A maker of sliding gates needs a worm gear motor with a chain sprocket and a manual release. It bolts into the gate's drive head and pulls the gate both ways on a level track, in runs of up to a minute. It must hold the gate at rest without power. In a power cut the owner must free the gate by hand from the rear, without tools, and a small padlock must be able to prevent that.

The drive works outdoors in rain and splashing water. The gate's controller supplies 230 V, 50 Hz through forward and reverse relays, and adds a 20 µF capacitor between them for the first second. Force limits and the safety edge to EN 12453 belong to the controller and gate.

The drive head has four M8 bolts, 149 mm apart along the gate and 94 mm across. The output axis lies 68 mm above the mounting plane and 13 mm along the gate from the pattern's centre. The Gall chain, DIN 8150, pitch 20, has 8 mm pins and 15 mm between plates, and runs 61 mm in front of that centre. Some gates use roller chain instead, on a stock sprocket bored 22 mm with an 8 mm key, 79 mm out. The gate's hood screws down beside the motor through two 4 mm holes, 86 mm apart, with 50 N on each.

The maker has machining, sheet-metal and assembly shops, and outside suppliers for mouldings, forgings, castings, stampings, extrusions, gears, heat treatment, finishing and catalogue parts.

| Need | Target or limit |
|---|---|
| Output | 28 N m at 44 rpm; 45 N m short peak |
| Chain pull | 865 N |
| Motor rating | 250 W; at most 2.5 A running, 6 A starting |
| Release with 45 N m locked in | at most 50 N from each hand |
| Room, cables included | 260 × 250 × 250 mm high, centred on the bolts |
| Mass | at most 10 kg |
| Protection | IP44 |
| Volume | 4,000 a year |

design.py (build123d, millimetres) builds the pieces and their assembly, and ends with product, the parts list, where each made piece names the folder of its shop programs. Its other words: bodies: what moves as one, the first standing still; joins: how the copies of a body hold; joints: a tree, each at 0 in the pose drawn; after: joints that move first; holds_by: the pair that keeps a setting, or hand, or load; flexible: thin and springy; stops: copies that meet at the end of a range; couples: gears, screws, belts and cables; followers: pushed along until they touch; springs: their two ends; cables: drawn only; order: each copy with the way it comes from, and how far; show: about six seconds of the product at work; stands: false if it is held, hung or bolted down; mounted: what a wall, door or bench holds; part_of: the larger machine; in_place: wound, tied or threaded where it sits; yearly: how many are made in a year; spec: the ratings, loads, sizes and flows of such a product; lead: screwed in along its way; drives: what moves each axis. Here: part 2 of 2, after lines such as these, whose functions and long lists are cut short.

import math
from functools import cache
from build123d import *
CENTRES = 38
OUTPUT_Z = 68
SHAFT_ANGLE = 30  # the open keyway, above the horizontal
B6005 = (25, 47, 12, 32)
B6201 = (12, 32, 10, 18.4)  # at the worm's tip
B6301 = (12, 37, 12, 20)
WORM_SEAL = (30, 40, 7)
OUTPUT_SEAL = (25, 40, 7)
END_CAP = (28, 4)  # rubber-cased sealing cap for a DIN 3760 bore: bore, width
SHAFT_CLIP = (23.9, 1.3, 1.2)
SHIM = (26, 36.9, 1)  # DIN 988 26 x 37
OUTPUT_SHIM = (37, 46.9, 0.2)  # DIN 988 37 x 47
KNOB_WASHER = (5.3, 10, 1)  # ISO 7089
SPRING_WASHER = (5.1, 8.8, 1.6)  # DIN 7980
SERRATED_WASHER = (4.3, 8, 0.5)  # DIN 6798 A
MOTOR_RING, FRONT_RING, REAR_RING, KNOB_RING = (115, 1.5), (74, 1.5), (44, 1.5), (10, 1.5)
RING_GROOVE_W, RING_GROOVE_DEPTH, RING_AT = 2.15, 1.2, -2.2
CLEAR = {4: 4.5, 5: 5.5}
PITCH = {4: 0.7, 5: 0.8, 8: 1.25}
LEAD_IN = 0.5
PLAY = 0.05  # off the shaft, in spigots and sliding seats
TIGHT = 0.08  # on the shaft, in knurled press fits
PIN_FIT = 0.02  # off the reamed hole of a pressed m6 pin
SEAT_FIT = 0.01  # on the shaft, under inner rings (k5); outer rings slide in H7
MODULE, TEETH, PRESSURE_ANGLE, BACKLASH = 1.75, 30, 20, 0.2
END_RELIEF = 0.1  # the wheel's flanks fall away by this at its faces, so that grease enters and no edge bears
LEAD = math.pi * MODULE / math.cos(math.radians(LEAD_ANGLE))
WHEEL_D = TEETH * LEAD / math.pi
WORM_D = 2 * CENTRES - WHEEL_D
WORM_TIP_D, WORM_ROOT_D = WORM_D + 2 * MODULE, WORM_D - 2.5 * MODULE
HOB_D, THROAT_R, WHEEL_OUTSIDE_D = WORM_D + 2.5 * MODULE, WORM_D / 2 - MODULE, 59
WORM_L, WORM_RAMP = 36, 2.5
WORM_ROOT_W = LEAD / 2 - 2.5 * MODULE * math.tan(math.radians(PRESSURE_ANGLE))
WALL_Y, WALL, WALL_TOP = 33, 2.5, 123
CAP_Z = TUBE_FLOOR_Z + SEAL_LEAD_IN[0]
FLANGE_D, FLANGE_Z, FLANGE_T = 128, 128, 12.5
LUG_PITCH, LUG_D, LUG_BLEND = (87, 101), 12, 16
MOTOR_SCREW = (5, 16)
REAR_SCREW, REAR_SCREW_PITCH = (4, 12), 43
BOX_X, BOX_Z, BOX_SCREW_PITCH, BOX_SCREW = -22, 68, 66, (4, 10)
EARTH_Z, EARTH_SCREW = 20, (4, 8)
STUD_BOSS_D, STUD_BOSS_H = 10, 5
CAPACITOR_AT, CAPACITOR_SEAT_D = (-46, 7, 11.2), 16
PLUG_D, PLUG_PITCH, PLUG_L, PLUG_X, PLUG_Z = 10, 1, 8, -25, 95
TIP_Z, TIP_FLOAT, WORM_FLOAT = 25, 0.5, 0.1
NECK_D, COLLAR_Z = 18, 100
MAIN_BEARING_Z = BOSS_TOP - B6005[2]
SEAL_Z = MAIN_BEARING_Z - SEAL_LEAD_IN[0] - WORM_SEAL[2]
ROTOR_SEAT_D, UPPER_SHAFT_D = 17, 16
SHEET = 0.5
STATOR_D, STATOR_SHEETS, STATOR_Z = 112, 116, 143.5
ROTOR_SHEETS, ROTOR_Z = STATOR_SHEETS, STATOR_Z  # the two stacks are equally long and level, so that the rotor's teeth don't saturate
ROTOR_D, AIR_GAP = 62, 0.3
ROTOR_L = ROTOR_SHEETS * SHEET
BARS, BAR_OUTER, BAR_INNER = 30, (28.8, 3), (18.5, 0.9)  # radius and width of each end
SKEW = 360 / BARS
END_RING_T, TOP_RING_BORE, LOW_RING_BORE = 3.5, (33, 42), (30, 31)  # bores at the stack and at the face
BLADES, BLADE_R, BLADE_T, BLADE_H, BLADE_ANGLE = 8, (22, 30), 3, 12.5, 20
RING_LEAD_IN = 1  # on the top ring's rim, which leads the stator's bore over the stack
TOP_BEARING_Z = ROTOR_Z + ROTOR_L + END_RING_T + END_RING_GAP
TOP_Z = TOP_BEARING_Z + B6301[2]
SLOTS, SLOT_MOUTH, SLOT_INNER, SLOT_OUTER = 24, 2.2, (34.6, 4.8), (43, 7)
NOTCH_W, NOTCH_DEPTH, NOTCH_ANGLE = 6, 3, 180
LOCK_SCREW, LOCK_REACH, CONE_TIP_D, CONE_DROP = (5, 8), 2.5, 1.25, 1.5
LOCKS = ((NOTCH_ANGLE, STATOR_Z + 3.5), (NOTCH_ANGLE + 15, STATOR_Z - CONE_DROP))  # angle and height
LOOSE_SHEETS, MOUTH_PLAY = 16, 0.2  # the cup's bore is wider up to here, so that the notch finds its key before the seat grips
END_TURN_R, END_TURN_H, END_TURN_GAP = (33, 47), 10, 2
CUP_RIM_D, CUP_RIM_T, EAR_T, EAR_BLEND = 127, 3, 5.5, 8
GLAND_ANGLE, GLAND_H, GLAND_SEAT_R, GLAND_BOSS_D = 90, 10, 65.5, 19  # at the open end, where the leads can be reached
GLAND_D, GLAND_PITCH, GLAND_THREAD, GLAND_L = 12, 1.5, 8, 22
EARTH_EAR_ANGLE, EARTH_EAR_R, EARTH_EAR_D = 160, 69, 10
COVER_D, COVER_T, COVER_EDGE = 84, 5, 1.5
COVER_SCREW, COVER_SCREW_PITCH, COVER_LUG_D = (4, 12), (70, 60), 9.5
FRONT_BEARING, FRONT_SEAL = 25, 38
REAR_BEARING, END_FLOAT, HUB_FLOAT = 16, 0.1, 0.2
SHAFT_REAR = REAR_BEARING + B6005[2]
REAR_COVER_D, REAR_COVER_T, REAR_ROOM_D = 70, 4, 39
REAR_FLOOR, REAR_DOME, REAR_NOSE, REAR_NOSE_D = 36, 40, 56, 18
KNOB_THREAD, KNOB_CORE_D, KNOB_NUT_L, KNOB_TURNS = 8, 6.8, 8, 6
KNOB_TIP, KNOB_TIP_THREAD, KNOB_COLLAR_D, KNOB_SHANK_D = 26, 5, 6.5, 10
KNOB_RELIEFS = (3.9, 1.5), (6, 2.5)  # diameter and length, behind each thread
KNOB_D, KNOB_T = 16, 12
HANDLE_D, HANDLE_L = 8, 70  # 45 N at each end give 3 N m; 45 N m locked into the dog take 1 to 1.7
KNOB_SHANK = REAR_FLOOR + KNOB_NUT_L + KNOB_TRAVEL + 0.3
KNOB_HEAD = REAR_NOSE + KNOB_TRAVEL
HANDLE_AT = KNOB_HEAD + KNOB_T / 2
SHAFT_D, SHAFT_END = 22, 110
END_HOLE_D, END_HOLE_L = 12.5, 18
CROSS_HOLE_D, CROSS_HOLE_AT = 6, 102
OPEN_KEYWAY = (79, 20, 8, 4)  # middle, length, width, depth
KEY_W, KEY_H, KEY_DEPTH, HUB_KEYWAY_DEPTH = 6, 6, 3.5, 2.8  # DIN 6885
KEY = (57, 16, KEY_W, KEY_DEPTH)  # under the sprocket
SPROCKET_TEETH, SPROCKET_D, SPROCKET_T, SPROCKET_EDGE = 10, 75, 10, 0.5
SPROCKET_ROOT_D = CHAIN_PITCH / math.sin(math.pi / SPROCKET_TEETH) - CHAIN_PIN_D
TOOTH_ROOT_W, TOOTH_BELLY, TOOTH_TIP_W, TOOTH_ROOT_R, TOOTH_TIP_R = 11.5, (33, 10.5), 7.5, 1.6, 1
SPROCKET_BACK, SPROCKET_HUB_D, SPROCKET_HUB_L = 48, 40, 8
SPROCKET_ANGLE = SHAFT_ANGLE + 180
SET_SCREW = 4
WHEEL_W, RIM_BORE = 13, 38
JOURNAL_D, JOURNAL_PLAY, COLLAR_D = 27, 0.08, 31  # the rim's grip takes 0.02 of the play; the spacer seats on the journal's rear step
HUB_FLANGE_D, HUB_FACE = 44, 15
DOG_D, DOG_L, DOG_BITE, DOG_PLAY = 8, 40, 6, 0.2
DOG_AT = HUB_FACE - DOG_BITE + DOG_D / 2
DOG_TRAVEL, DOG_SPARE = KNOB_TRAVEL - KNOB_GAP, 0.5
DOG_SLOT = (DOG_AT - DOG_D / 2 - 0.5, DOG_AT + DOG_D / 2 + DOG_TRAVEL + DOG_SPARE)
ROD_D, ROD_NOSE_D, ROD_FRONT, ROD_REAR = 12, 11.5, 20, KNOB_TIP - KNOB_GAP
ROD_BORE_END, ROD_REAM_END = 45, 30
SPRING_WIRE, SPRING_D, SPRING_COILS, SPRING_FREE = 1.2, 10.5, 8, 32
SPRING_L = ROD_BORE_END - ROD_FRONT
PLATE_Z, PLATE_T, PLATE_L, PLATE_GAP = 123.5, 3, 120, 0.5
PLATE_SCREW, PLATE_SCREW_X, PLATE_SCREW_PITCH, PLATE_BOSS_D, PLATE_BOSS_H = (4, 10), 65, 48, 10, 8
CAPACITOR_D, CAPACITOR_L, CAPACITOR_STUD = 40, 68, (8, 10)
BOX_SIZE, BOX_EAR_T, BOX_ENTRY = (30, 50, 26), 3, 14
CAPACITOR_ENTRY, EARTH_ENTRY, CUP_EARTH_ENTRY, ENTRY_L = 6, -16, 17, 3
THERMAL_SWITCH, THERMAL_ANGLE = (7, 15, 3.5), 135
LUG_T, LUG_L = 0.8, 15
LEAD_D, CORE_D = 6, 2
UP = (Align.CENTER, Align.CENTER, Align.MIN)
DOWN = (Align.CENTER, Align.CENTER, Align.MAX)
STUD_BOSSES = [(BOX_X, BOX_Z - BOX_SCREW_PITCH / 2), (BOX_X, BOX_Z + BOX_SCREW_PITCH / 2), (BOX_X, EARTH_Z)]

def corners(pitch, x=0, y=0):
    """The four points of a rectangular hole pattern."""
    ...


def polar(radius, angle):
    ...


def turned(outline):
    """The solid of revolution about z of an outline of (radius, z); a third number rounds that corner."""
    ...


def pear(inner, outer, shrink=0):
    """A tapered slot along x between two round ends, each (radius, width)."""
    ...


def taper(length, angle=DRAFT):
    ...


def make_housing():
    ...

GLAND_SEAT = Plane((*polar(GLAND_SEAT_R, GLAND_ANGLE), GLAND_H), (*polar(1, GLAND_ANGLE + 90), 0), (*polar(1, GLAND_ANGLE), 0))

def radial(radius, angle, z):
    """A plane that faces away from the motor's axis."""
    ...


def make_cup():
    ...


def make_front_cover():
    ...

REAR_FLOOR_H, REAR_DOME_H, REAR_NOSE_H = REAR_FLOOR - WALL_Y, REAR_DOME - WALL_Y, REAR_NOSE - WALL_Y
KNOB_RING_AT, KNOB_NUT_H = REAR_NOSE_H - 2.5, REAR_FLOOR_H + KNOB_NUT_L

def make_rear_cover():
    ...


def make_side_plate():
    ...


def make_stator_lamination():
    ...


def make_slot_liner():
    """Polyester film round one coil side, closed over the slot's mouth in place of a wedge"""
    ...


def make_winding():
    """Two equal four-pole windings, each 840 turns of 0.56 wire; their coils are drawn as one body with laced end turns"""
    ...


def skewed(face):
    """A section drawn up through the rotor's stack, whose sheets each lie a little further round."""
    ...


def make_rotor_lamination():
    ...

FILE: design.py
def make_rotor_cage(d=ROTOR_D, draft=0, lead_in=RING_LEAD_IN):
    with BuildPart() as cage:
        for z, way, (inner, outer) in ((0, -1, LOW_RING_BORE), (ROTOR_L, 1, TOP_RING_BORE)):
            face = z + way * END_RING_T
            add(turned([(inner / 2, z), (d / 2, z), (d / 2 - taper(END_RING_T, draft), face), (outer / 2, face)]))
        if lead_in:
            chamfer(cage.edges().group_by(Axis.Z)[-1].sort_by(SortBy.RADIUS)[-1], lead_in)
        with PolarLocations(0, BARS):
            add(skewed(pear(BAR_INNER, BAR_OUTER).face()))
        with BuildSketch(Plane.XY.offset(-END_RING_T)):
            with PolarLocations(sum(BLADE_R) / 2, BLADES):
                RectangleRounded(BLADE_R[1] - BLADE_R[0], BLADE_T + 0.5, 0.8)
        extrude(amount=-BLADE_H, taper=1.5)
    return cage.part


def worm_shaft_outline():
    """From the tip up, as (radius, height above the worm's middle)."""
    tip, neck, collar, main, seat, upper, top = (
        d / 2 for d in (B6201[0], NECK_D, WORM_SEAL[0], B6005[0] + SEAT_FIT, ROTOR_SEAT_D + TIGHT, UPPER_SHAFT_D, B6301[0] + SEAT_FIT))
    low, high, clip = OUTPUT_Z - WORM_L / 2, OUTPUT_Z + WORM_L / 2, MAIN_BEARING_Z + B6005[2]
    points = [(tip - 1, TIP_Z), (tip, TIP_Z + 1), (tip, TIP_Z + B6201[2]), (neck - LEAD_IN, TIP_Z + B6201[2]), (neck, TIP_Z + B6201[2] + LEAD_IN),
              (neck, low), (WORM_TIP_D / 2, low + WORM_RAMP), (WORM_TIP_D / 2, high - WORM_RAMP), (neck, high),
              (neck, COLLAR_Z - 3), (collar - 1, COLLAR_Z), (collar, COLLAR_Z + 2), (collar, MAIN_BEARING_Z), (main, MAIN_BEARING_Z),
              (main, clip), (SHAFT_CLIP[0] / 2, clip), (SHAFT_CLIP[0] / 2, clip + SHAFT_CLIP[1]), (main - 0.1, clip + SHAFT_CLIP[1]),
              (main - 0.1, ROTOR_Z - 1), (main - 1.1, ROTOR_Z), (seat, ROTOR_Z), (seat, ROTOR_Z + ROTOR_L), (upper, ROTOR_Z + ROTOR_L + 2),
              (upper, TOP_BEARING_Z - LEAD_IN), (upper - LEAD_IN, TOP_BEARING_Z), (top, TOP_BEARING_Z), (top, TOP_Z - 1), (top - 1, TOP_Z)]
    return [(r, z - OUTPUT_Z) for r, z in points]


CENTRE_HOLE_D = 4  # in each end of the worm shaft, 60 degrees


def make_worm_shaft():
    outline, depth = worm_shaft_outline(), CENTRE_HOLE_D / 2 / math.tan(math.radians(30))
    (_, bottom), (_, top) = outline[0], outline[-1]
    root, crest = WORM_ROOT_D / 2, WORM_TIP_D / 2 + 0.2
    flank = taper(crest - root, PRESSURE_ANGLE)
    with BuildPart(mode=Mode.PRIVATE) as turn:
        with BuildLine() as path:
            Helix(LEAD, LEAD, WORM_D / 2)
        with BuildSketch(Plane.XZ):
            Polygon((root, -WORM_ROOT_W / 2), (crest, -WORM_ROOT_W / 2 - flank), (crest, WORM_ROOT_W / 2 + flank), (root, WORM_ROOT_W / 2), align=None)
        sweep(path=path.line, is_frenet=True)
    with BuildPart() as shaft:
        add(turned([(0, bottom + depth), (CENTRE_HOLE_D / 2, bottom), *outline, (CENTRE_HOLE_D / 2, top), (0, top - depth)]))
        turns = math.ceil(WORM_L / 2 / LEAD)
        for k in range(-turns, turns):
            with Locations((0, 0, k * LEAD)):
                add(turn.part, mode=Mode.SUBTRACT)
    return shaft.part


# ---------------------------------------------------------------- output shaft (z = 0 in the worm's plane, z forward)


def wheel_gap(z):
    """One tooth gap in the plane z, as the hob generates it. The hob is the worm, thicker by the backlash and a quarter module longer in the tooth."""
    rise, lean, tip = LEAD / 2 / math.pi, taper(1, PRESSURE_ANGLE), math.sqrt((HOB_D / 2) ** 2 - z**2)

    def cut(u, side, share=1):
        """The hob's flank, u from its axis, cuts when its normal meets the pitch point; its corner goes on cutting until share is 0."""
        r = math.hypot(u, z)
        y = side * (LEAD / 4 + BACKLASH / 2 + END_RELIEF * (2 * z / WHEEL_W) ** 2 - (r - WORM_D / 2) * lean) - rise * math.atan2(z, u)
        along = share * (u - WORM_D / 2) / (side * lean * u / r - rise * z / r**2)
        return Vector(u - CENTRES, along).rotate(Axis.Z, math.degrees((along - y) / (WHEEL_D / 2) + math.pi / TEETH))

    depths = [tip - 2.5 * MODULE * k for k in (0.08, 0.3, 0.5, 0.75, 1)]
    left, right = ([cut(tip, side, 0), *(cut(u, side) for u in depths)] for side in (1, -1))
    with BuildSketch(Plane.XY.offset(z), mode=Mode.PRIVATE) as gap:
        with BuildLine():
            for flank in (left, right):
                Spline(*flank)
            Line(left[0], right[0])
            Polyline(left[-1], (left[-1] + right[-1]) * 0.55, right[-1])
        make_face()
    return gap.sketch


def bore_outline(d, z0, z1):
    """A through bore with a lead-in at each end, from z1 down to z0."""
    return [(d / 2 + LEAD_IN, z1), (d / 2, z1 - LEAD_IN), (d / 2, z0 + LEAD_IN), (d / 2 + LEAD_IN, z0)]


def make_wheel_rim():
    """Throated and hobbed to the worm, which it meets along lines across its width"""
    half = WHEEL_W / 2
    with BuildPart(mode=Mode.PRIVATE) as gap:
        loft([wheel_gap((half + 0.4) * k / 4) for k in range(-4, 5)])
    with BuildPart() as rim:
        with BuildSketch(Plane.XZ):
            Polygon((WHEEL_OUTSIDE_D / 2, -half), (WHEEL_OUTSIDE_D / 2, half), *bore_outline(RIM_BORE, -half, half), align=None)
            with Locations((CENTRES, 0)):
                Circle(THROAT_R, mode=Mode.SUBTRACT)
        revolve(axis=Axis.Z)
        with PolarLocations(0, TEETH):
            add(gap.part, mode=Mode.SUBTRACT)
    return rim.part


def hub_outline():
    seat, flange, back = (RIM_BORE + TIGHT) / 2, HUB_FLANGE_D / 2, -WHEEL_W / 2
    return [(seat - LEAD_IN, back), (seat, back + 2 * LEAD_IN), (seat, -back), (flange, -back), (flange, HUB_FACE - LEAD_IN), (flange - LEAD_IN, HUB_FACE)]


def make_wheel_hub():
    """Knurled under the rim. It runs free on the shaft, and drives the dog pin by one of two crossed grooves"""
    with BuildPart() as hub:
        add(turned([*hub_outline(), *bore_outline(JOURNAL_D, -WHEEL_W / 2, HUB_FACE)]))
        with Locations((0, 0, HUB_FACE)), PolarLocations(0, 2, angular_range=180):
            Box(2 * HUB_FLANGE_D, DOG_D + DOG_PLAY, DOG_BITE, align=DOWN, mode=Mode.SUBTRACT)
    return hub.part


def output_shaft_outline():
    """From the rear end forward."""
    seat, journal, collar, end = (B6005[0] + SEAT_FIT) / 2, (JOURNAL_D - JOURNAL_PLAY) / 2, COLLAR_D / 2, (SHAFT_D - PLAY) / 2
    back = -WHEEL_W / 2 - HUB_FLOAT
    return [(seat - LEAD_IN, -SHAFT_REAR), (seat, 2 * LEAD_IN - SHAFT_REAR), (seat, back), (journal, back), (journal, HUB_FACE), (collar, HUB_FACE),
            (collar, FRONT_BEARING), (seat, FRONT_BEARING), (seat, SPROCKET_BACK - 2), (seat - LEAD_IN, SPROCKET_BACK), (end, SPROCKET_BACK),
            (end, SHAFT_END - LEAD_IN), (end - LEAD_IN, SHAFT_END)]


def make_output_shaft():
    hole, rod = END_HOLE_D / 2, ROD_D / 2
    with BuildPart() as shaft:
        add(turned([(0, ROD_BORE_END), (rod - 0.1, ROD_BORE_END), (rod - 0.1, ROD_REAM_END), (rod, ROD_REAM_END), (rod, LEAD_IN - SHAFT_REAR), (rod + LEAD_IN, -SHAFT_REAR),
                    *output_shaft_outline(),
                    (hole + LEAD_IN, SHAFT_END), (hole, SHAFT_END - LEAD_IN), (hole, SHAFT_END - END_HOLE_L), (0, SHAFT_END - END_HOLE_L - taper(hole, 20))]))
        for (middle, length, width, depth), side in ((OPEN_KEYWAY, 1), (KEY, -1)):
            with BuildSketch(Plane((side * (SHAFT_D / 2 - depth), 0, middle), (0, 0, 1), (side, 0, 0))):
                SlotOverall(length, width)
            extrude(amount=depth, mode=Mode.SUBTRACT)
        with BuildSketch(Plane((0, 0, 0), (0, 0, 1), (1, 0, 0))):
            with Locations((CROSS_HOLE_AT, 0)):
                Circle(CROSS_HOLE_D / 2)
            with Locations((sum(DOG_SLOT) / 2, 0)):  # the dog's slot
                SlotOverall(DOG_SLOT[1] - DOG_SLOT[0], DOG_D + DOG_PLAY)
        extrude(amount=COLLAR_D, both=True, mode=Mode.SUBTRACT)
    return shaft.part


SPACER_L = REAR_BEARING - WHEEL_W / 2 - HUB_FLOAT
SPACER_BORE = B6005[0] + 0.1


def make_spacer():
    """Between the wheel and the rear bearing"""
    with BuildPart() as spacer:
        Cylinder(COLLAR_D / 2, SPACER_L, align=UP)
        Hole(SPACER_BORE / 2)
        chamfer(spacer.edges().filter_by(GeomType.CIRCLE), 0.3)
    return spacer.part


def push_rod_outline():
    """From the front back. The nose is relieved, so that the pin may swell it and grease gets by."""
    nose, guide, step = ROD_NOSE_D / 2, (ROD_D - PLAY) / 2, DOG_AT - DOG_D
    return [(nose - LEAD_IN, ROD_FRONT), (nose, ROD_FRONT - LEAD_IN), (nose, step + 1), (guide, step), (guide, LEAD_IN - ROD_REAR), (guide - LEAD_IN, -ROD_REAR)]


def make_push_rod():
    """Carries the dog pin inside the shaft"""
    with BuildPart() as rod:
        add(turned([(0, ROD_FRONT), *push_rod_outline(), (0, -ROD_REAR)]))
        with Locations(Plane.YZ), Locations((0, DOG_AT)):
            Cylinder((DOG_D - PIN_FIT) / 2, 2 * ROD_D, mode=Mode.SUBTRACT)
    return rod.part


def make_dog_spring():
    with BuildPart() as spring:
        Cylinder(SPRING_D / 2, SPRING_L, align=UP)
        Hole(SPRING_D / 2 - SPRING_WIRE)
    return spring.part


def knob_outline():
    """From the tip back, as (radius, distance behind the worm)."""
    tip, collar, thread, shank, head = (d / 2 for d in (KNOB_TIP_THREAD, KNOB_COLLAR_D, KNOB_THREAD, KNOB_SHANK_D - PLAY, KNOB_D))
    (tip_neck, tip_length), (neck, length) = ((d / 2, w) for d, w in KNOB_RELIEFS)
    return [(tip - LEAD_IN, KNOB_TIP), (tip, KNOB_TIP + LEAD_IN), (tip, REAR_FLOOR - tip_length), (tip_neck, REAR_FLOOR - tip_length), (tip_neck, REAR_FLOOR),
            (collar, REAR_FLOOR), (thread, REAR_FLOOR + thread - collar), (thread, KNOB_SHANK - length), (neck, KNOB_SHANK - length), (neck, KNOB_SHANK),
            (shank - LEAD_IN, KNOB_SHANK), (shank, KNOB_SHANK + 2 * LEAD_IN), (shank, KNOB_HEAD),
            (head - LEAD_IN, KNOB_HEAD), (head, KNOB_HEAD + LEAD_IN), (head, KNOB_HEAD + KNOB_T - LEAD_IN), (head - LEAD_IN, KNOB_HEAD + KNOB_T)]


def make_release_knob():
    """A screw with a cross bar: turned home, it pushes the dog out of the wheel. A 30 mm padlock round its neck bars that"""
    with BuildPart() as knob:
        add(turned([(0, KNOB_TIP), *knob_outline(), (0, KNOB_HEAD + KNOB_T)]))
        with Locations(Plane.XZ), Locations((0, HANDLE_AT)):
            Cylinder((HANDLE_D - PIN_FIT) / 2, KNOB_D, mode=Mode.SUBTRACT)
    return knob.part


def sprocket_outline():
    """The keyway lies on +x; two teeth lie level in the product."""
    root, tip, step = SPROCKET_ROOT_D / 2, SPROCKET_D / 2, 360 / SPROCKET_TEETH
    flank = [(r, math.degrees(math.asin(w / 2 / r))) for r, w in ((root, TOOTH_ROOT_W), TOOTH_BELLY, (tip, TOOTH_TIP_W))]
    with BuildSketch(mode=Mode.PRIVATE) as outline:
        with BuildLine():
            for k in range(SPROCKET_TEETH):
                middle = k * step - SPROCKET_ANGLE % step
                for side in (-1, 1):
                    ThreePointArc(*[polar(r, middle + side * a) for r, a in flank])
                ThreePointArc(polar(tip, middle - flank[2][1]), polar(tip, middle), polar(tip, middle + flank[2][1]))
                ThreePointArc(polar(root, middle + flank[0][1]), polar(root, middle + step / 2), polar(root, middle + step - flank[0][1]))
        make_face()
        for r, radius in ((root, TOOTH_ROOT_R), (tip, TOOTH_TIP_R)):
            fillet([v for v in outline.vertices() if abs(math.hypot(v.X, v.Y) - r) < 1e-4], radius)
    return outline.sketch


def make_sprocket():
    top = SPROCKET_HUB_L + SPROCKET_T
    with BuildPart() as sprocket:
        with BuildSketch(Plane.XY.offset(SPROCKET_HUB_L)):
            add(sprocket_outline())
        extrude(amount=SPROCKET_T)
        chamfer(sprocket.edges().group_by(Axis.Z)[-1], SPROCKET_EDGE)
        Cylinder(SPROCKET_HUB_D / 2, SPROCKET_HUB_L, align=UP)
        chamfer(sprocket.edges().group_by(Axis.Z)[0], LEAD_IN)
        add(turned([(0, top), *bore_outline(SHAFT_D, 0, top), (0, 0)]), mode=Mode.SUBTRACT)
        # keyway and two set screws
        Box(SHAFT_D / 2 + HUB_KEYWAY_DEPTH, KEY_W, top, align=(Align.MIN, Align.CENTER, Align.MIN), mode=Mode.SUBTRACT)
        with PolarLocations(0, 2, angular_range=180), Locations(Plane.YZ), Locations((0, SPROCKET_HUB_L / 2)):
            Cylinder(SET_SCREW / 2, SPROCKET_HUB_D / 2, align=UP, mode=Mode.SUBTRACT)
    return sprocket.part


# ---------------------------------------------------------------- bought parts


def make_inner_ring(bore, outside, width, ring):
    with BuildPart() as inner:
        Cylinder(ring / 2, width, align=UP)
        Hole(bore / 2)
        chamfer(inner.edges().filter_by(GeomType.CIRCLE).sort_by(SortBy.RADIUS)[:2], 0.5)
        add(turned([(ring / 2, width / 2 - 2), (ring / 2 - 1, width / 2 - 1), (ring / 2 - 1, width / 2 + 1), (ring / 2, width / 2 + 2)]), mode=Mode.SUBTRACT)
    return inner.part


def make_outer_ring(bore, outside, width, ring):
    """With its balls and both seals."""
    r, land, gap = outside / 2, outside / 2 - (outside - ring) / 5, ring / 2 + 0.1
    return turned([(gap, 0.5), (land, 0.5), (land, 0), (r - 0.5, 0), (r, 0.5), (r, width - 0.5), (r - 0.5, width), (land, width), (land, width - 0.5), (gap, width - 0.5),
                   (gap, width / 2 + 2.05), (gap - 1.07, width / 2 + 0.98), (gap - 1.07, width / 2 - 0.98), (gap, width / 2 - 2.05)])


def make_lip_seal(shaft, bore, width):
    """Closed side on z = width; the lip faces the grease at z = 0. The rubber rim is 0.2 over its bore."""
    lip, rim = shaft / 2, (bore + 0.2) / 2
    return turned([(rim - 1.3, 0), (rim - 0.3, 0), (rim, 0.8), (rim, width - 0.5), (rim - 0.5, width), (lip + 0.8, width), (lip + 0.8, width - 3), (lip - 0.2, 2), (lip + 0.6, 1),
                   (lip + 2, 1), (lip + 2, width - 1.5), (rim - 1.3, width - 1.5)])


def make_end_cap(bore, width):
    """A steel cup cased in rubber, closed on z = 0. Its rim is 0.2 over its bore."""
    rim = (bore + 0.2) / 2
    return turned([(0, 0), (rim - 0.5, 0), (rim, 0.5), (rim, width - 0.8), (rim - 0.3, width), (rim - 1.5, width), (rim - 1.5, 1.2), (0, 1.2)])


def make_circlip(groove, thickness, width, lug):
    r = groove / 2
    with BuildPart() as clip:
        with BuildSketch():
            with Locations((-width / 4, 0)):
                Circle(r + width * 0.75)
            with Locations(*[polar(r + lug / 2 + 0.2, side * math.degrees((lug / 2 + 1.5) / r)) for side in (1, -1)]):
                Circle(lug / 2 - 0.2)
                Circle(1, mode=Mode.SUBTRACT)
            Circle(r, mode=Mode.SUBTRACT)
            Rectangle(groove, 2.5, align=(Align.MIN, Align.CENTER), mode=Mode.SUBTRACT)
        extrude(amount=thickness)
    return clip.part


def make_washer(bore, outside, thickness):
    with BuildPart() as washer:
        Cylinder(outside / 2, thickness, align=UP)
        Hole(bore / 2)
    return washer.part


def make_spring_washer():
    """Drawn as its screw flattens it."""
    with BuildPart() as washer:
        add(make_washer(*SPRING_WASHER))
        Box(SPRING_WASHER[1], 0.6, SPRING_WASHER[2], align=(Align.MIN, Align.CENTER, Align.MIN), mode=Mode.SUBTRACT)
    return washer.part


def make_serrated_washer():
    """Drawn as its screw flattens it."""
    _, outside, thickness = SERRATED_WASHER
    with BuildPart() as washer:
        add(make_washer(*SERRATED_WASHER))
        with PolarLocations(outside / 2, 11):
            Box(2, 0.4, thickness, align=UP, mode=Mode.SUBTRACT)
    return washer.part


def make_lock_nut():
    with BuildPart() as nut:
        with BuildSketch():
            RegularPolygon(4, 6, major_radius=False)
        extrude(amount=4.7)
        add(turned([(0, 4.7), (3.75, 4.7), (3.2, 6.2), (0, 6.2)]))
        Hole(KNOB_TIP_THREAD / 2)
    return nut.part


def make_o_ring(bore, cord):
    with BuildPart() as ring:
        Torus((bore + cord) / 2, cord / 2)
    return ring.part


def make_key():
    with BuildPart() as key:
        with BuildSketch(Plane((0, 0, 0), (0, 0, 1), (1, 0, 0))):
            SlotOverall(KEY[1], KEY_W)
        extrude(amount=KEY_H)
    return key.part


def make_pin(d, length):
    with BuildPart() as pin:
        Cylinder(d / 2, length, align=UP)
        chamfer(pin.edges().filter_by(GeomType.CIRCLE), 0.1 * d)
    return pin.part


def make_cap_screw(d, length):
    head, key = {4: (7, 3), 5: (8.5, 4)}[d]
    with BuildPart() as screw:
        add(turned([(0, -length), (0.38 * d, -length), (d / 2, 0.12 * d - length), (d / 2, 0), (head / 2, 0), (head / 2, 0.9 * d), (head / 2 - 0.1 * d, d), (0, d)]))
        with BuildSketch(Plane.XY.offset(d)):
            RegularPolygon(key / 2, 6, major_radius=False)
        extrude(amount=-0.55 * d, mode=Mode.SUBTRACT)
    return screw.part


def make_button_screw(d, length):
    with BuildPart() as screw:
        with BuildSketch(Plane.XZ):
            with BuildLine():
                Polyline((0.4 * d, 0.55 * d), (0, 0.55 * d), (0, -length), (0.38 * d, -length), (d / 2, 0.12 * d - length), (d / 2, 0), (0.95 * d, 0), (0.95 * d, 0.09 * d))
                RadiusArc((0.95 * d, 0.09 * d), (0.4 * d, 0.55 * d), -d)
            make_face()
        revolve(axis=Axis.Z)
        with BuildSketch(Plane.XY.offset(0.55 * d)):
            RegularPolygon(1.25, 6, major_radius=False)
        extrude(amount=-0.35 * d, mode=Mode.SUBTRACT)
    return screw.part


def make_set_screw(d, length, key, tip_d=None):
    with BuildPart() as screw:
        Cylinder(d / 2, length, align=DOWN)
        chamfer(screw.edges().sort_by(Axis.Z)[0], (d - tip_d) / 2 if tip_d else 0.12 * d)
        with BuildSketch():
            RegularPolygon(key / 2, 6, major_radius=False)
        extrude(amount=-0.45 * length, mode=Mode.SUBTRACT)
    return screw.part


def make_breather():
    """Its sprung cap lets air out above 0.2 bar, and keeps grease in and rain out; drawn shut"""
    with BuildPart() as plug:
        add(turned([(0, -PLUG_L), (PLUG_D / 2 - 0.6, -PLUG_L), (PLUG_D / 2, 0.6 - PLUG_L), (PLUG_D / 2, 0), (3, 0), (3, 6), (4.5, 6), (4.5, 9, 1), (0, 9)]))
        with BuildSketch():
            RegularPolygon(6, 6, major_radius=False)
        extrude(amount=5)
        Cylinder(2, PLUG_L, align=DOWN, mode=Mode.SUBTRACT)
    return plug.part

def make_gland():
    r = GLAND_D / 2
    with BuildPart() as gland:
        add(turned([(0, -GLAND_THREAD), (r, -GLAND_THREAD), (r, 5.5), (8.4, 5.5), (8.4, 16), (8, 17), (r, GLAND_L), (0, GLAND_L)]))
        with BuildSketch():
            RegularPolygon(7.5, 6, major_radius=False)
        extrude(amount=3.5)
        Hole(LEAD_D / 2 + 0.25)
    return gland.part


def make_capacitor():
    with BuildPart() as capacitor:
        Cylinder(CAPACITOR_D / 2, CAPACITOR_L, align=UP)
        fillet(capacitor.edges().filter_by(GeomType.CIRCLE), 2)
        Cylinder(CAPACITOR_STUD[0] / 2, CAPACITOR_STUD[1], align=DOWN)
    return capacitor.part


def make_connector():
    """A sealed surface-mounting box with a keyed four-pole socket, and glands for the motor, capacitor and earth leads."""
    width, height, depth = BOX_SIZE
    with BuildPart() as box:
        with BuildSketch():
            RectangleRounded(width, height, 4)
        extrude(amount=depth)
        fillet(box.edges().group_by(Axis.Z)[-1], 1.5)
        with BuildSketch():
            SlotCenterToCenter(BOX_SCREW_PITCH, STUD_BOSS_D, rotation=90)
            with GridLocations(1, BOX_SCREW_PITCH, 1, 2):
                Circle(CLEAR[BOX_SCREW[0]] / 2, mode=Mode.SUBTRACT)
        extrude(amount=BOX_EAR_T)
        with BuildSketch(Plane.XY.offset(depth)):
            with Locations((0, BOX_ENTRY)):
                RegularPolygon(6.5, 6, major_radius=False)
        extrude(amount=5)
        for side, y in ((1, CAPACITOR_ENTRY), (1, CUP_EARTH_ENTRY), (-1, EARTH_ENTRY)):
            with BuildSketch(Plane((side * width / 2, y, depth / 2), z_dir=(side, 0, 0))):
                RegularPolygon(4, 6, major_radius=False)
            extrude(amount=ENTRY_L)
        with BuildSketch(Plane.XY.offset(depth)):
            with Locations((0, -10)):
                Circle(10.5)
                Circle(8.5, mode=Mode.SUBTRACT)
                with Locations((0, 8)):
                    Rectangle(2.5, 2)
                with PolarLocations(4.5, 4, 45):
                    Circle(1)
        extrude(amount=8)
    return box.part


def make_earth_lug():
    with BuildPart() as lug:
        with BuildSketch():
            Circle(4)
            Rectangle(14, 4, align=(Align.MIN, Align.CENTER))
            Circle(2.15, mode=Mode.SUBTRACT)
        extrude(amount=LUG_T)
        with Locations(Plane.YZ.offset(LUG_L)), Locations((0, 2)):
            Cylinder(2, 8, align=DOWN)
    return lug.part


def make_thermal_switch():
    with BuildPart() as switch:
        Box(*THERMAL_SWITCH, align=DOWN)
        fillet(switch.edges().filter_by(Axis.Y), 1)
    return switch.part


def on_output(station, angle=SHAFT_ANGLE):
    """On the output axis with z forward."""
    return Location((CENTRES, -station, OUTPUT_Z), (90, 0, angle))


def behind(distance, x=CENTRES, z=OUTPUT_Z):
    """Behind the worm with z backward and y up."""
    return Location(Plane((x, distance, z), (-1, 0, 0), (0, 1, 0)))


def on_earth_ear(z):
    return Location((*polar(EARTH_EAR_R, EARTH_EAR_ANGLE), z), EARTH_EAR_ANGLE)


END_TURN_LOW = STATOR_Z - END_TURN_GAP - END_TURN_H
BOX_Y = WALL_Y + STUD_BOSS_H
LUG_Y = BOX_Y + SERRATED_WASHER[2]
LOCK_HEAD_R, STOP_HEAD_R = (STATOR_D / 2 - reach + LOCK_SCREW[1] for reach in (LOCK_REACH, CONE_DROP - CONE_TIP_D / 2))
CUP_LUG_Z = FLANGE_Z + EAR_T + SERRATED_WASHER[2]

if __name__ == "__main__":
    stator_lamination, rotor_lamination, slot_liner = make_stator_lamination(), make_rotor_lamination(), make_slot_liner()
    inner_6005, outer_6005, spring_washer = make_inner_ring(*B6005), make_outer_ring(*B6005), make_spring_washer()
    motor_screw, cover_screw, button_screw = make_cap_screw(*MOTOR_SCREW), make_cap_screw(*COVER_SCREW), make_button_screw(*PLATE_SCREW)
    serrated_washer, earth_lug, earth_screw = make_serrated_washer(), make_earth_lug(), make_button_screw(*EARTH_SCREW)
    sprocket_at = on_output(SPROCKET_BACK, SPROCKET_ANGLE)
    assembly = Compound(children=[
        Location() * make_housing(),  # Housing-1
        on_output(WALL_Y, 0) * make_front_cover(),  # Front cover-1
        behind(WALL_Y) * make_rear_cover(),  # Rear cover-1
        Location((0, 0, FLANGE_Z)) * make_cup(),  # Motor cup-1
        Location((0, 0, PLATE_Z)) * make_side_plate(),  # Side plate-1
        *[Location((0, 0, STATOR_Z + k * SHEET), NOTCH_ANGLE) * stator_lamination for k in range(STATOR_SHEETS)],  # Stator lamination
        *[Location((0, 0, STATOR_Z), 360 * k / SLOTS) * slot_liner for k in range(SLOTS)],  # Slot liner
        Location((0, 0, STATOR_Z)) * make_winding(),  # Winding-1
        Location((*polar(sum(END_TURN_R) / 2, THERMAL_ANGLE), END_TURN_LOW), THERMAL_ANGLE) * make_thermal_switch(),  # Thermal switch-1
        Location((0, 0, OUTPUT_Z)) * make_worm_shaft(),  # Worm shaft-1
        *[Location((0, 0, ROTOR_Z + k * SHEET), BLADE_ANGLE + SKEW * (k + 0.5) / ROTOR_SHEETS) * rotor_lamination for k in range(ROTOR_SHEETS)],  # Rotor lamination
        Location((0, 0, ROTOR_Z), BLADE_ANGLE) * make_rotor_cage(),  # Rotor cage-1
        Location((0, 0, TOP_BEARING_Z)) * make_inner_ring(*B6301),  # Top bearing inner-1
        Location((0, 0, TOP_BEARING_Z)) * make_outer_ring(*B6301),  # Top bearing outer-1
        Location((0, 0, TOP_Z)) * make_washer(*SHIM),  # Shim-1
        Location((0, 0, TIP_Z)) * make_inner_ring(*B6201),  # Tip bearing inner-1
        Location((0, 0, TIP_Z)) * make_outer_ring(*B6201),  # Tip bearing outer-1
        Location((0, 0, CAP_Z)) * make_end_cap(*END_CAP),  # End cap-1
        Location((0, 0, MAIN_BEARING_Z)) * inner_6005,  # Bearing inner-1
        Location((0, 0, MAIN_BEARING_Z)) * outer_6005,  # Bearing outer-1
        on_output(FRONT_BEARING) * inner_6005,  # Bearing inner-2
        on_output(FRONT_BEARING) * outer_6005,  # Bearing outer-2
        on_output(-SHAFT_REAR) * inner_6005,  # Bearing inner-3
        on_output(-SHAFT_REAR) * outer_6005,  # Bearing outer-3
        behind(SHAFT_REAR) * make_washer(*OUTPUT_SHIM),  # Output shim-1
        Location((0, 0, MAIN_BEARING_Z + B6005[2])) * make_circlip(SHAFT_CLIP[0], SHAFT_CLIP[2], 3, 4.4),  # Shaft circlip-1
        Location((0, 0, SEAL_Z)) * make_lip_seal(*WORM_SEAL),  # Worm seal-1
        on_output(FRONT_SEAL) * make_lip_seal(*OUTPUT_SEAL),  # Output seal-1
        on_output(0) * make_output_shaft(),  # Output shaft-1
        on_output(0) * make_wheel_hub(),  # Wheel hub-1
        on_output(0, 0) * make_wheel_rim(),  # Wheel rim-1
        on_output(-REAR_BEARING) * make_spacer(),  # Spacer-1
        on_output(0) * make_push_rod(),  # Push rod-1
        on_output(DOG_AT) * Location((-DOG_L / 2, 0, 0), (0, 90, 0)) * make_pin(DOG_D, DOG_L),  # Dog pin-1
        on_output(ROD_FRONT) * make_dog_spring(),  # Dog spring-1
        behind(0) * make_release_knob(),  # Release knob-1
        Location((CENTRES, HANDLE_AT, OUTPUT_Z - HANDLE_L / 2)) * make_pin(HANDLE_D, HANDLE_L),  # Release bar-1
        on_output(-REAR_FLOOR, 0) * make_washer(*KNOB_WASHER),  # Knob washer-1
        on_output(KNOB_WASHER[2] - REAR_FLOOR, 0) * make_lock_nut(),  # Knob nut-1
        behind(WALL_Y + KNOB_RING_AT) * make_o_ring(*KNOB_RING),  # Knob O-ring-1
        behind(WALL_Y + RING_AT) * make_o_ring(*REAR_RING),  # Rear O-ring-1
        on_output(WALL_Y + RING_AT) * make_o_ring(*FRONT_RING),  # Front O-ring-1
        Location((0, 0, FLANGE_Z + RING_AT)) * make_o_ring(*MOTOR_RING),  # Motor O-ring-1
        sprocket_at * make_sprocket(),  # Sprocket-1
        on_output(KEY[0], SPROCKET_ANGLE) * Location((SHAFT_D / 2 - KEY_DEPTH, 0, 0)) * make_key(),  # Key-1
        sprocket_at * Location((SHAFT_D / 2 - KEY_DEPTH + KEY_H + 6, 0, SPROCKET_HUB_L / 2), (0, 90, 0)) * make_set_screw(SET_SCREW, 6, 2),  # Key set screw-1
        sprocket_at * Location((0, SHAFT_D / 2 + 8, SPROCKET_HUB_L / 2), (-90, 0, 0)) * make_set_screw(SET_SCREW, 8, 2),  # Shaft set screw-1
        *[Location((x, y, FLANGE_Z + EAR_T)) * spring_washer for x, y in corners(LUG_PITCH)],  # Spring washer
        *[Location((x, y, FLANGE_Z + EAR_T + SPRING_WASHER[2])) * motor_screw for x, y in corners(LUG_PITCH)],  # Motor screw
        Location(radial(LOCK_HEAD_R, *LOCKS[0])) * make_set_screw(*LOCK_SCREW, 2.5),  # Stator lock screw-1
        Location(radial(STOP_HEAD_R, *LOCKS[1])) * make_set_screw(*LOCK_SCREW, 2.5, CONE_TIP_D),  # Stator stop screw-1
        *[on_output(WALL_Y + COVER_T, 0) * Location(p) * cover_screw for p in corners(COVER_SCREW_PITCH)],  # Cover screw
        *[behind(WALL_Y + REAR_COVER_T) * Location(p) * cover_screw for p in corners((REAR_SCREW_PITCH, REAR_SCREW_PITCH))],  # Cover screw
        *[Location((PLATE_SCREW_X, side * PLATE_SCREW_PITCH / 2, PLATE_Z + PLATE_T)) * button_screw for side in (1, -1)],  # Button screw
        *[behind(BOX_Y + BOX_EAR_T, x, z) * button_screw for x, z in STUD_BOSSES[:2]],  # Button screw
        Location((PLUG_X, 0, PLUG_Z), (0, -90, 0)) * make_breather(),  # Filling plug-1
        Location((0, 0, FLANGE_Z)) * Location(GLAND_SEAT) * make_gland(),  # Cable gland-1
        Location(CAPACITOR_AT) * make_capacitor(),  # Capacitor-1
        behind(BOX_Y, BOX_X, BOX_Z) * make_connector(),  # Connector-1
        behind(BOX_Y, BOX_X, EARTH_Z) * serrated_washer,  # Serrated washer-1
        behind(LUG_Y, BOX_X, EARTH_Z) * Location((0, 0, 0), 180) * earth_lug,  # Earth lug-1
        behind(LUG_Y + LUG_T, BOX_X, EARTH_Z) * earth_screw,  # Earth screw-1
        on_earth_ear(FLANGE_Z + EAR_T) * serrated_washer,  # Serrated washer-2
        on_earth_ear(CUP_LUG_Z) * earth_lug,  # Earth lug-2
        on_earth_ear(CUP_LUG_Z + LUG_T) * earth_screw,  # Earth screw-2
    ])


LEAD_BEND = 23
LEAD_Y, LEAD_Z = GLAND_SEAT_R + GLAND_L + LEAD_BEND, FLANGE_Z + GLAND_H
CAPACITOR_TOP = CAPACITOR_AT[2] + CAPACITOR_L
BOX_LEFT, BOX_RIGHT, BOX_MIDDLE = BOX_X - BOX_SIZE[0] / 2 - ENTRY_L, BOX_X + BOX_SIZE[0] / 2 + ENTRY_L, BOX_Y + BOX_SIZE[2] / 2
STATOR = [f"Stator lamination-{k + 1}" for k in range(STATOR_SHEETS)]
ROTOR = [f"Rotor lamination-{k + 1}" for k in range(ROTOR_SHEETS)]
LINERS = [f"Slot liner-{k + 1}" for k in range(SLOTS)]
OUTPUT_AT = [CENTRES, 0, OUTPUT_Z]
FORWARD, BACKWARD, ABOVE, BELOW = [0, -1, 0], [0, 1, 0], [0, 0, 1], [0, 0, -1]
DOG_WAY, KEY_WAY, SECOND_WAY = ([x, 0, z] for x, z in (polar(1, SHAFT_ANGLE), polar(1, SPROCKET_ANGLE), polar(1, SPROCKET_ANGLE + 90)))
RATED_NM, MOTOR_RPM = 28, 1320
HOUSING_PAINT, CUP_PAINT = "#363c4c paint", "#6e7488 paint"


def thread(male, d, pitch, start, end):
    return {"male": male, "d": d, "pitch": pitch, "from": start, "to": end}


def at_gland(radius, drop=0):
    return [*polar(radius, GLAND_ANGLE), LEAD_Z - drop]


def outward(angle):
    return [*polar(1, angle), 0]


def round_motor(radius, angle, z, way):
    """A point on a lead that runs round the motor's axis; way is 1 counter-clockwise."""
    return ["frame", [*polar(radius, angle), z], outward(angle + way * 90)]


def core(drop, *through):
    """One core of the motor lead, from the gland's mouth on."""
    return {"d": CORE_D, "finish": "white plastic", "through": [["frame", at_gland(GLAND_SEAT_R - GLAND_THREAD, drop), outward(GLAND_ANGLE + 180)], *through]}


def put(copies, way, travel):
    return {"put": [copies] if isinstance(copies, str) else copies, "from": way, "travel": travel}


def numbered(name, first, last):
    return [f"{name}-{k}" for k in range(first, last + 1)]


product = {
    "name": "Worm gear motor for a sliding gate",
    "yearly": 4000,
    "pieces": {
        "Housing": {"folder": "housing", "material": "aluminium A380", "finish": HOUSING_PAINT},
        "Front cover": {"folder": "front_cover", "material": "aluminium A380", "finish": HOUSING_PAINT},
        "Rear cover": {"folder": "rear_cover", "material": "aluminium A380", "finish": HOUSING_PAINT,
                       "threads": [thread(False, KNOB_THREAD, PITCH[KNOB_THREAD], [0, 0, KNOB_NUT_H], [0, 0, REAR_FLOOR_H])]},
        "Motor cup": {"folder": "motor_cup", "material": "aluminium A380", "finish": CUP_PAINT},
        "Side plate": {"folder": "side_plate", "material": "mild steel S235", "finish": HOUSING_PAINT},
        "Stator lamination": {"folder": "stator_lamination", "material": "electrical steel M400-50A", "finish": "steel"},
        "Rotor lamination": {"folder": "rotor_lamination", "material": "electrical steel M400-50A", "finish": "#0b7f86 paint"},
        "Rotor cage": {"folder": "rotor_cage", "material": "aluminium A380", "finish": "aluminium"},
        "Worm shaft": {"folder": "worm_shaft", "material": "alloy steel 42CrMo4", "finish": "steel"},
        "Wheel rim": {"folder": "wheel_rim", "material": "phosphor bronze", "finish": "bronze"},
        "Wheel hub": {"folder": "wheel_hub", "material": "ductile iron", "finish": "cast iron"},
        "Output shaft": {"folder": "output_shaft", "material": "steel C45", "finish": "zinc steel"},
        "Spacer": {"folder": "spacer", "material": "free-cutting steel 11SMnPb30", "finish": "steel"},
        "Push rod": {"folder": "push_rod", "material": "free-cutting steel 11SMnPb30", "finish": "steel"},
        "Dog spring": {"folder": "dog_spring", "material": "spring steel", "finish": "steel"},
        "Release knob": {"folder": "release_knob", "material": "free-cutting steel 11SMnPb30", "finish": "zinc steel",
                         "threads": [thread(True, KNOB_THREAD, PITCH[KNOB_THREAD], [0, 0, REAR_FLOOR], [0, 0, KNOB_SHANK - KNOB_RELIEFS[1][1]]),
                                     thread(True, KNOB_TIP_THREAD, PITCH[KNOB_TIP_THREAD], [0, 0, KNOB_TIP], [0, 0, REAR_FLOOR - KNOB_RELIEFS[0][1]])]},
        "Sprocket": {"folder": "sprocket", "material": "steel C45", "finish": "brass"},  # yellow-passivated zinc, named for its colour
        "Winding": {"bought": "coils of enamelled copper wire, class F: two windings of a four-pole induction motor 230 V 250 W", "material": "copper", "finish": "copper", "grams": 1000},
        "Slot liner": {"bought": "slot liner, polyester film 0.25", "material": "PET", "finish": "white plastic", "grams": 0.7, "flexible": True},
        "Thermal switch": {"bought": "bimetal thermal cut-out 130 C, 250 V 10 A", "finish": "white plastic", "grams": 2},
        "Bearing inner": {"bought": "BEARING 6005"},
        "Bearing outer": {"bought": "BEARING 6005"},
        "Tip bearing inner": {"bought": "BEARING 6201"},
        "Tip bearing outer": {"bought": "BEARING 6201"},
        "Top bearing inner": {"bought": "ball bearing 6301-2RS 12 x 37 x 12", "material": "bearing steel 100Cr6", "finish": "steel", "grams": 16},
        "Top bearing outer": {"bought": "ball bearing 6301-2RS 12 x 37 x 12", "material": "bearing steel 100Cr6", "finish": "steel", "grams": 44},
        "Shaft circlip": {"bought": "circlip DIN 471 25 x 1.2", "material": "spring steel", "finish": "blackened steel", "grams": 2, "flexible": True},
        "Worm seal": {"bought": "lip seal DIN 3760 A 30 x 40 x 7 NBR", "material": "rubber NBR", "finish": "black rubber", "grams": 7},
        "Output seal": {"bought": "lip seal DIN 3760 A 25 x 40 x 7 NBR", "material": "rubber NBR", "finish": "black rubber", "grams": 9},
        "End cap": {"bought": "sealing end cap VK %g x %g NBR" % END_CAP, "material": "rubber NBR", "finish": "black rubber", "grams": 4},
        "Motor O-ring": {"bought": "ORING %gx%g" % MOTOR_RING, "material": "rubber NBR"},
        "Front O-ring": {"bought": "ORING %gx%g" % FRONT_RING, "material": "rubber NBR"},
        "Rear O-ring": {"bought": "ORING %gx%g" % REAR_RING, "material": "rubber NBR"},
        "Knob O-ring": {"bought": "ORING %gx%g" % KNOB_RING, "material": "rubber NBR"},
        "Shim": {"bought": "shim ring DIN 988 26 x 37 x 1", "material": "steel", "finish": "steel", "grams": 4},
        "Output shim": {"bought": "shim ring DIN 988 37 x 47 x 0.2", "material": "steel", "finish": "steel", "grams": 1},
        "Knob washer": {"bought": f"ISO7089 M{KNOB_TIP_THREAD}"},
        "Knob nut": {"bought": f"ISO7040 M{KNOB_TIP_THREAD}"},
        "Dog pin": {"bought": f"hardened dowel pin ISO 8734 {DOG_D} m6 x {DOG_L}", "material": "steel", "finish": "steel", "grams": 16},
        "Release bar": {"bought": f"ISO2338 {HANDLE_D}x{HANDLE_L}", "material": "stainless steel 304"},
        "Key": {"bought": f"parallel key DIN 6885 A {KEY_W} x {KEY_H} x {KEY[1]}", "material": "steel C45", "finish": "steel", "grams": 4},
        "Spring washer": {"bought": "spring washer DIN 7980 5", "material": "spring steel", "finish": "blackened steel", "grams": 0.5},
        "Serrated washer": {"bought": "serrated washer DIN 6798 A 4.3", "material": "spring steel", "finish": "zinc steel", "grams": 0.13},
        # screws without a locking washer go in with medium threadlocker, which is no piece and no join here
        "Stator lock screw": {"bought": "ISO4026 M%gx%g" % LOCK_SCREW},
        "Stator stop screw": {"bought": "cone-point set screw ISO 4027 M%g x %g" % LOCK_SCREW, "material": "steel", "finish": "blackened steel", "grams": 0.9,
                              "threads": [thread(True, LOCK_SCREW[0], PITCH[LOCK_SCREW[0]], [0, 0, 0], [0, 0, (LOCK_SCREW[0] - CONE_TIP_D) / 2 - LOCK_SCREW[1]])]},
        "Key set screw": {"bought": f"ISO4026 M{SET_SCREW}x6"},
        "Shaft set screw": {"bought": f"ISO4026 M{SET_SCREW}x8"},
        "Motor screw": {"bought": "ISO4762 M%gx%g" % MOTOR_SCREW},
        "Cover screw": {"bought": "ISO4762 M%gx%g" % COVER_SCREW},
        "Button screw": {"bought": "ISO7380 M%gx%g" % PLATE_SCREW},
        "Earth screw": {"bought": "ISO7380 M%gx%g" % EARTH_SCREW},
        "Filling plug": {"bought": "breather plug M10x1 with relief valve 0.2 bar", "material": "steel", "finish": "zinc steel", "grams": 9,
                         "threads": [thread(True, PLUG_D, PLUG_PITCH, [0, 0, 0], [0, 0, -PLUG_L])]},
        "Cable gland": {"bought": "GLAND M12"},
        "Capacitor": {"bought": "motor run capacitor CBB60 14 uF 450 V, self-protected, with M8 stud and lead", "material": "PP", "finish": "white plastic", "grams": 95,
                      "threads": [thread(True, CAPACITOR_STUD[0], PITCH[CAPACITOR_STUD[0]], [0, 0, 0], [0, 0, -CAPACITOR_STUD[1]])]},
        "Connector": {"bought": "surface-mounting connector, 3 poles and earth, keyed, 500 V 10 A, IP65", "material": "PA6-GF30 V0", "finish": "black plastic", "grams": 45},
        "Earth lug": {"bought": "ring terminal M4, 1 mm2", "material": "copper", "finish": "tin", "grams": 1},
    },
    "bodies": {
        "frame": ["Housing-1"],
        "wheel": ["Wheel hub-1", "Wheel rim-1"],
        "output": ["Output shaft-1", "Spacer-1", "Dog spring-1", "Bearing inner-2", "Bearing inner-3",
                   "Sprocket-1", "Key-1", "Key set screw-1", "Shaft set screw-1"],
        "rotor": ["Worm shaft-1", *ROTOR, "Rotor cage-1", "Top bearing inner-1", "Tip bearing inner-1", "Bearing inner-1", "Shaft circlip-1"],
        "dog": ["Push rod-1", "Dog pin-1"],
        "knob": ["Release knob-1", "Release bar-1", "Knob washer-1", "Knob nut-1"],
    },
    "joins": [
        *[[sheet, above, "press"] for sheet, above in zip(STATOR, STATOR[1:])],
        *[[sheet, "Motor cup-1", "press"] for sheet in STATOR[LOOSE_SHEETS:]],
        *[[liner, STATOR[0], "glue"] for liner in LINERS],
        ["Winding-1", LINERS[0], "glue"],
        ["Thermal switch-1", "Winding-1", "glue"],
        *[["Rotor cage-1", sheet, "overmould"] for sheet in ROTOR],
        *[[sheet, "Worm shaft-1", "press"] for sheet in ROTOR],
        *[[ring, "Worm shaft-1", "press"] for ring in ("Top bearing inner-1", "Tip bearing inner-1", "Bearing inner-1")],
        *[[ring, "Output shaft-1", "press"] for ring in ("Bearing inner-2", "Bearing inner-3")],
        ["Worm seal-1", "Housing-1", "press"],
        ["End cap-1", "Housing-1", "press"],
        ["Output seal-1", "Front cover-1", "press"],
        ["Shaft circlip-1", "Worm shaft-1", "snap"],
        ["Wheel rim-1", "Wheel hub-1", "press"],
        ["Dog pin-1", "Push rod-1", "press"],
        ["Release bar-1", "Release knob-1", "press"],
    ],
    "joints": [
        # the shaft runs in the bearings and carries the wheel; they are listed the other way round, as the worm drives the wheel
        {"name": "output", "type": "hinge", "on": "frame", "moves": "wheel", "at": OUTPUT_AT, "axis": FORWARD},
        {"name": "freewheel", "type": "hinge", "on": "wheel", "moves": "output", "at": OUTPUT_AT, "axis": FORWARD,
         "after": {"release": 360 * KNOB_TURNS}, "holds_by": ["Dog pin-1", "Wheel hub-1"]},
        {"name": "rotor", "type": "hinge", "on": "frame", "moves": "rotor", "at": [0, 0, MAIN_BEARING_Z], "axis": ABOVE},
        {"name": "release", "type": "screw", "on": "frame", "moves": "knob", "at": [CENTRES, REAR_NOSE, OUTPUT_Z], "axis": FORWARD,
         "pitch": PITCH[KNOB_THREAD], "range": [0, 360 * KNOB_TURNS], "holds_by": ["Knob O-ring-1", "Release knob-1"]},
        {"name": "dog", "type": "slide", "on": "output", "moves": "dog", "at": OUTPUT_AT, "axis": FORWARD, "range": [0, DOG_TRAVEL + DOG_SPARE]},
    ],
    "stops": [
        {"joint": "dog", "at": 0, "between": ["Dog pin-1", "Wheel hub-1"]},
        {"joint": "release", "at": 0, "between": ["Knob washer-1", "Rear cover-1"]},
        {"joint": "release", "at": 360 * KNOB_TURNS, "between": ["Release knob-1", "Rear cover-1"]},
    ],
    "couples": [{"follows": "rotor", "drive": "output", "ratio": TEETH, "between": ["Worm shaft-1", "Wheel rim-1"]}],
    "followers": [{"joint": "dog", "between": ["Push rod-1", "Release knob-1"], "toward": -1}],
    "springs": [{"copy": "Dog spring-1", "from": ["dog", [CENTRES, -ROD_FRONT, OUTPUT_Z]], "to": ["output", [CENTRES, -ROD_BORE_END, OUTPUT_Z]]}],
    # The flanks bear 345 MPa at the rating, of the 425 that tin bronze allows. The worm holds the gate at rest, so there is no brake.
    # Semi-fluid grease, 100 g, goes in at the plug once the end cap is on. It covers the mesh and leaves two fifths of the case to air under the breather; it is no piece here
    "drives": [{"joint": "output", "by": ["Winding-1", "Rotor cage-1"], "rated": RATED_NM, "peak": 45, "speed": 6 * MOTOR_RPM / TEETH, "brake": False}],
    # Supply: one rail, 230 V 50 Hz, 2.5 A running and 6 A starting, from the gate's controller in its own box, which holds the T 4 A fuse,
    # the two interlocked direction relays, a 20 uF start capacitor for the first second, the force setting, the run timer and the stop button
    # that drops both relays. The gate's limit switches and its safety edge (EN 12453), which reverses it, are wired there.
    # Connector: common, forward, reverse, earth. The motor lead (silicone, 180 C, 3 x 0.75 mm2) takes the first three to the two windings,
    # common through the thermal switch; its cores are spliced before the stator goes in, and led out through the gland from the cup's open end.
    # The capacitor's twin lead lies between forward and reverse, so these two poles carry its voltage, well above the mains'.
    # Housing and cup each have an earth wire, on a screw of its own with a washer that cuts the paint.
    "cables": [
        {"d": LEAD_D, "finish": "black rubber", "through": [
            ["frame", at_gland(GLAND_SEAT_R - GLAND_THREAD), outward(GLAND_ANGLE)], ["frame", at_gland(GLAND_SEAT_R + GLAND_L), outward(GLAND_ANGLE)],
            ["frame", [-LEAD_BEND, LEAD_Y, LEAD_Z - 3], [-1, 0, -0.3]], ["frame", [-1.7 * LEAD_BEND, LEAD_Y - 3, LEAD_Z - 1.4 * LEAD_BEND], [0.3, -0.3, -1]],
            ["frame", [BOX_X, BOX_Y + BOX_SIZE[2] + 5, BOX_Z + BOX_ENTRY], FORWARD]]},
        core(0, round_motor(50, GLAND_ANGLE + 9, END_TURN_LOW + 5, 1), round_motor(42, THERMAL_ANGLE - 10, END_TURN_LOW - THERMAL_SWITCH[2] / 2, 1)),
        *[core(drop, round_motor(50, GLAND_ANGLE - 9, LEAD_Z - drop, -1), round_motor(END_TURN_R[1] + 0.5, GLAND_ANGLE - 35, END_TURN_LOW + 5 - drop / 2, -1))
          for drop in (-CORE_D, CORE_D)],
        {"d": CORE_D, "finish": "white plastic", "through": [
            round_motor(38.5, THERMAL_ANGLE - 11, END_TURN_LOW - THERMAL_SWITCH[2] / 2, -1), round_motor(38.5, THERMAL_ANGLE - 35, END_TURN_LOW - 0.5, -1)]},
        {"d": 4, "finish": "white plastic", "through": [
            ["frame", [*CAPACITOR_AT[:2], CAPACITOR_TOP], ABOVE], ["frame", [-54, 19, CAPACITOR_TOP + 14], [-0.5, 0.85, 0]],
            ["frame", [-58, 39, CAPACITOR_TOP + 4], [0.25, 1, -0.7]], ["frame", [BOX_LEFT, BOX_MIDDLE, BOX_Z + CAPACITOR_ENTRY], [1, 0, 0]]]},
        {"d": 2.5, "finish": "#7fae2a plastic", "through": [
            ["frame", [BOX_RIGHT, BOX_MIDDLE, BOX_Z + EARTH_ENTRY], [1, 0, 0]], ["frame", [BOX_RIGHT + 12, BOX_Y + 8, 35], BELOW],
            ["frame", [BOX_X + LUG_L, LUG_Y + 2, EARTH_Z], [-1, 0, 0]]]},
        {"d": 2.5, "finish": "#7fae2a plastic", "through": [
            ["frame", [*polar(EARTH_EAR_R + LUG_L, EARTH_EAR_ANGLE), CUP_LUG_Z + 2], outward(EARTH_EAR_ANGLE)],
            ["frame", [*polar(EARTH_EAR_R + LUG_L + 12, EARTH_EAR_ANGLE), CUP_LUG_Z - 10], BELOW],
            ["frame", [BOX_LEFT, BOX_MIDDLE, BOX_Z + CUP_EARTH_ENTRY], [1, 0, 0]]]},
    ],
    "order": [
        {"group": "stator", "steps": [
            {"put": STATOR[:1]}, *[put(sheet, ABOVE, 5) for sheet in STATOR[1:]], put(LINERS, ABOVE, 70),
            {"put": ["Winding-1"], "in_place": "wound"}, put("Thermal switch-1", BELOW, 10)]},
        {"group": "motor", "steps": [
            {"put": ["Motor cup-1"]}, put("Stator lock screw-1", outward(LOCKS[0][0]), 10), put("@stator", BELOW, 100), put("Stator stop screw-1", outward(LOCKS[1][0]), 10),
            put("Cable gland-1", outward(GLAND_ANGLE), 15), put("Motor O-ring-1", BELOW, 10)]},
        {"group": "cage", "steps": [{"put": ROTOR[:1]}, *[put(sheet, ABOVE, 5) for sheet in ROTOR[1:]], put("Rotor cage-1", ABOVE, 85)]},
        # bearings are pressed on by their inner rings, at the bench; the rotor is then skimmed and balanced on its journals
        {"group": "worm", "steps": [
            {"put": ["Worm shaft-1"]}, put(["Bearing inner-1", "Bearing outer-1"], ABOVE, 110), put("Shaft circlip-1", ABOVE, 100),
            put("@cage", ABOVE, 100), put(["Top bearing inner-1", "Top bearing outer-1"], ABOVE, 15)]},
        {"group": "wheel", "steps": [{"put": ["Wheel hub-1"]}, put("Wheel rim-1", BACKWARD, 20)]},
        {"group": "shaft", "steps": [
            {"put": ["Output shaft-1"]}, put("Dog spring-1", BACKWARD, 80), put("Push rod-1", BACKWARD, 55), put("Dog pin-1", DOG_WAY, 40),
            put("@wheel", BACKWARD, 50), put("Spacer-1", BACKWARD, 25), put(["Bearing inner-3", "Bearing outer-3"], BACKWARD, 15),
            put(["Bearing inner-2", "Bearing outer-2"], FORWARD, 90)]},
        {"group": "front", "steps": [{"put": ["Front cover-1"]}, put("Output seal-1", BACKWARD, 25), put("Front O-ring-1", BACKWARD, 10)]},
        {"group": "knob", "steps": [{"put": ["Release knob-1"]}, put("Release bar-1", ABOVE, 50)]},
        {"group": "rear", "steps": [
            {"put": ["Rear cover-1"]}, put("Knob O-ring-1", BACKWARD, 5), put("@knob", BACKWARD, 35),
            put("Knob washer-1", FORWARD, 15), put("Knob nut-1", FORWARD, 15), put("Rear O-ring-1", FORWARD, 10)]},
        {"put": ["Housing-1"]},
        put(["Tip bearing inner-1", "Tip bearing outer-1"], ABOVE, 110),
        put("Worm seal-1", ABOVE, 30),
        put("@shaft", FORWARD, 90),
        put("@front", FORWARD, 90),
        put(numbered("Cover screw", 1, 4), FORWARD, 15),
        put("Output shim-1", BACKWARD, 10),
        put("@rear", BACKWARD, 15),
        put(numbered("Cover screw", 5, 8), BACKWARD, 15),
        # the tip bearing's inner ring stands on an anvil that comes up through the floor, and the press bears on the worm shaft's top end
        {**put("@worm", ABOVE, 110), "lead": LEAD, "at": [0, 0, OUTPUT_Z]},
        put("Side plate-1", ABOVE, 10),
        put(numbered("Button screw", 1, 2), ABOVE, 12),
        put("Shim-1", ABOVE, 5),
        put("@motor", ABOVE, 100),
        put(numbered("Spring washer", 1, 4), ABOVE, 5),
        put(numbered("Motor screw", 1, 4), ABOVE, 20),
        put("End cap-1", BELOW, 25),
        put("Key-1", KEY_WAY, 8),
        put("Sprocket-1", FORWARD, 65),
        put("Key set screw-1", KEY_WAY, 10),
        put("Shaft set screw-1", SECOND_WAY, 12),
        {"put": ["Capacitor-1"], "path": [[0, 0, CAPACITOR_STUD[1] + 2], [-60, 0, 0]]},
        put("Filling plug-1", [-1, 0, 0], 12),
        *[put(f"{name}-{k}", way, 10) for k, way in ((1, BACKWARD), (2, ABOVE)) for name in ("Serrated washer", "Earth lug", "Earth screw")],
        put("Connector-1", BACKWARD, 10),
        put(numbered("Button screw", 3, 4), BACKWARD, 12),
    ],
    "show": [
        {"move": {"output": 360}, "seconds": 2, "steady": True},
        {"move": {"output": 0}, "seconds": 2, "steady": True},
        {"move": {"release": 360 * KNOB_TURNS}, "seconds": 1},
        {"move": {"freewheel": 180}, "seconds": 1},
        {"move": {"release": 0}, "seconds": 1},
    ],
    "stands": False,
    "mounted": ["Housing-1"],
    "part_of": "sectional sliding gate",
    "spec": {
        "grams": 7700,
        "volts": 230,
        "watts": 250,
        "ip": 44,
        "work": [{"drive": "release", "by": "hand", "out": "dog", "travel": DOG_BITE, "newtons": 1030}],  # the dog's friction and spring, with the peak torque locked in
        "loads": [{"joint": "output", "newton_metres": RATED_NM},
                  {"on": "Sprocket-1", "newtons": 865, "way": [1, 0, 0], "at": [CENTRES, -SPROCKET_BACK - SPROCKET_HUB_L - SPROCKET_T / 2, OUTPUT_Z]}],
    },
}
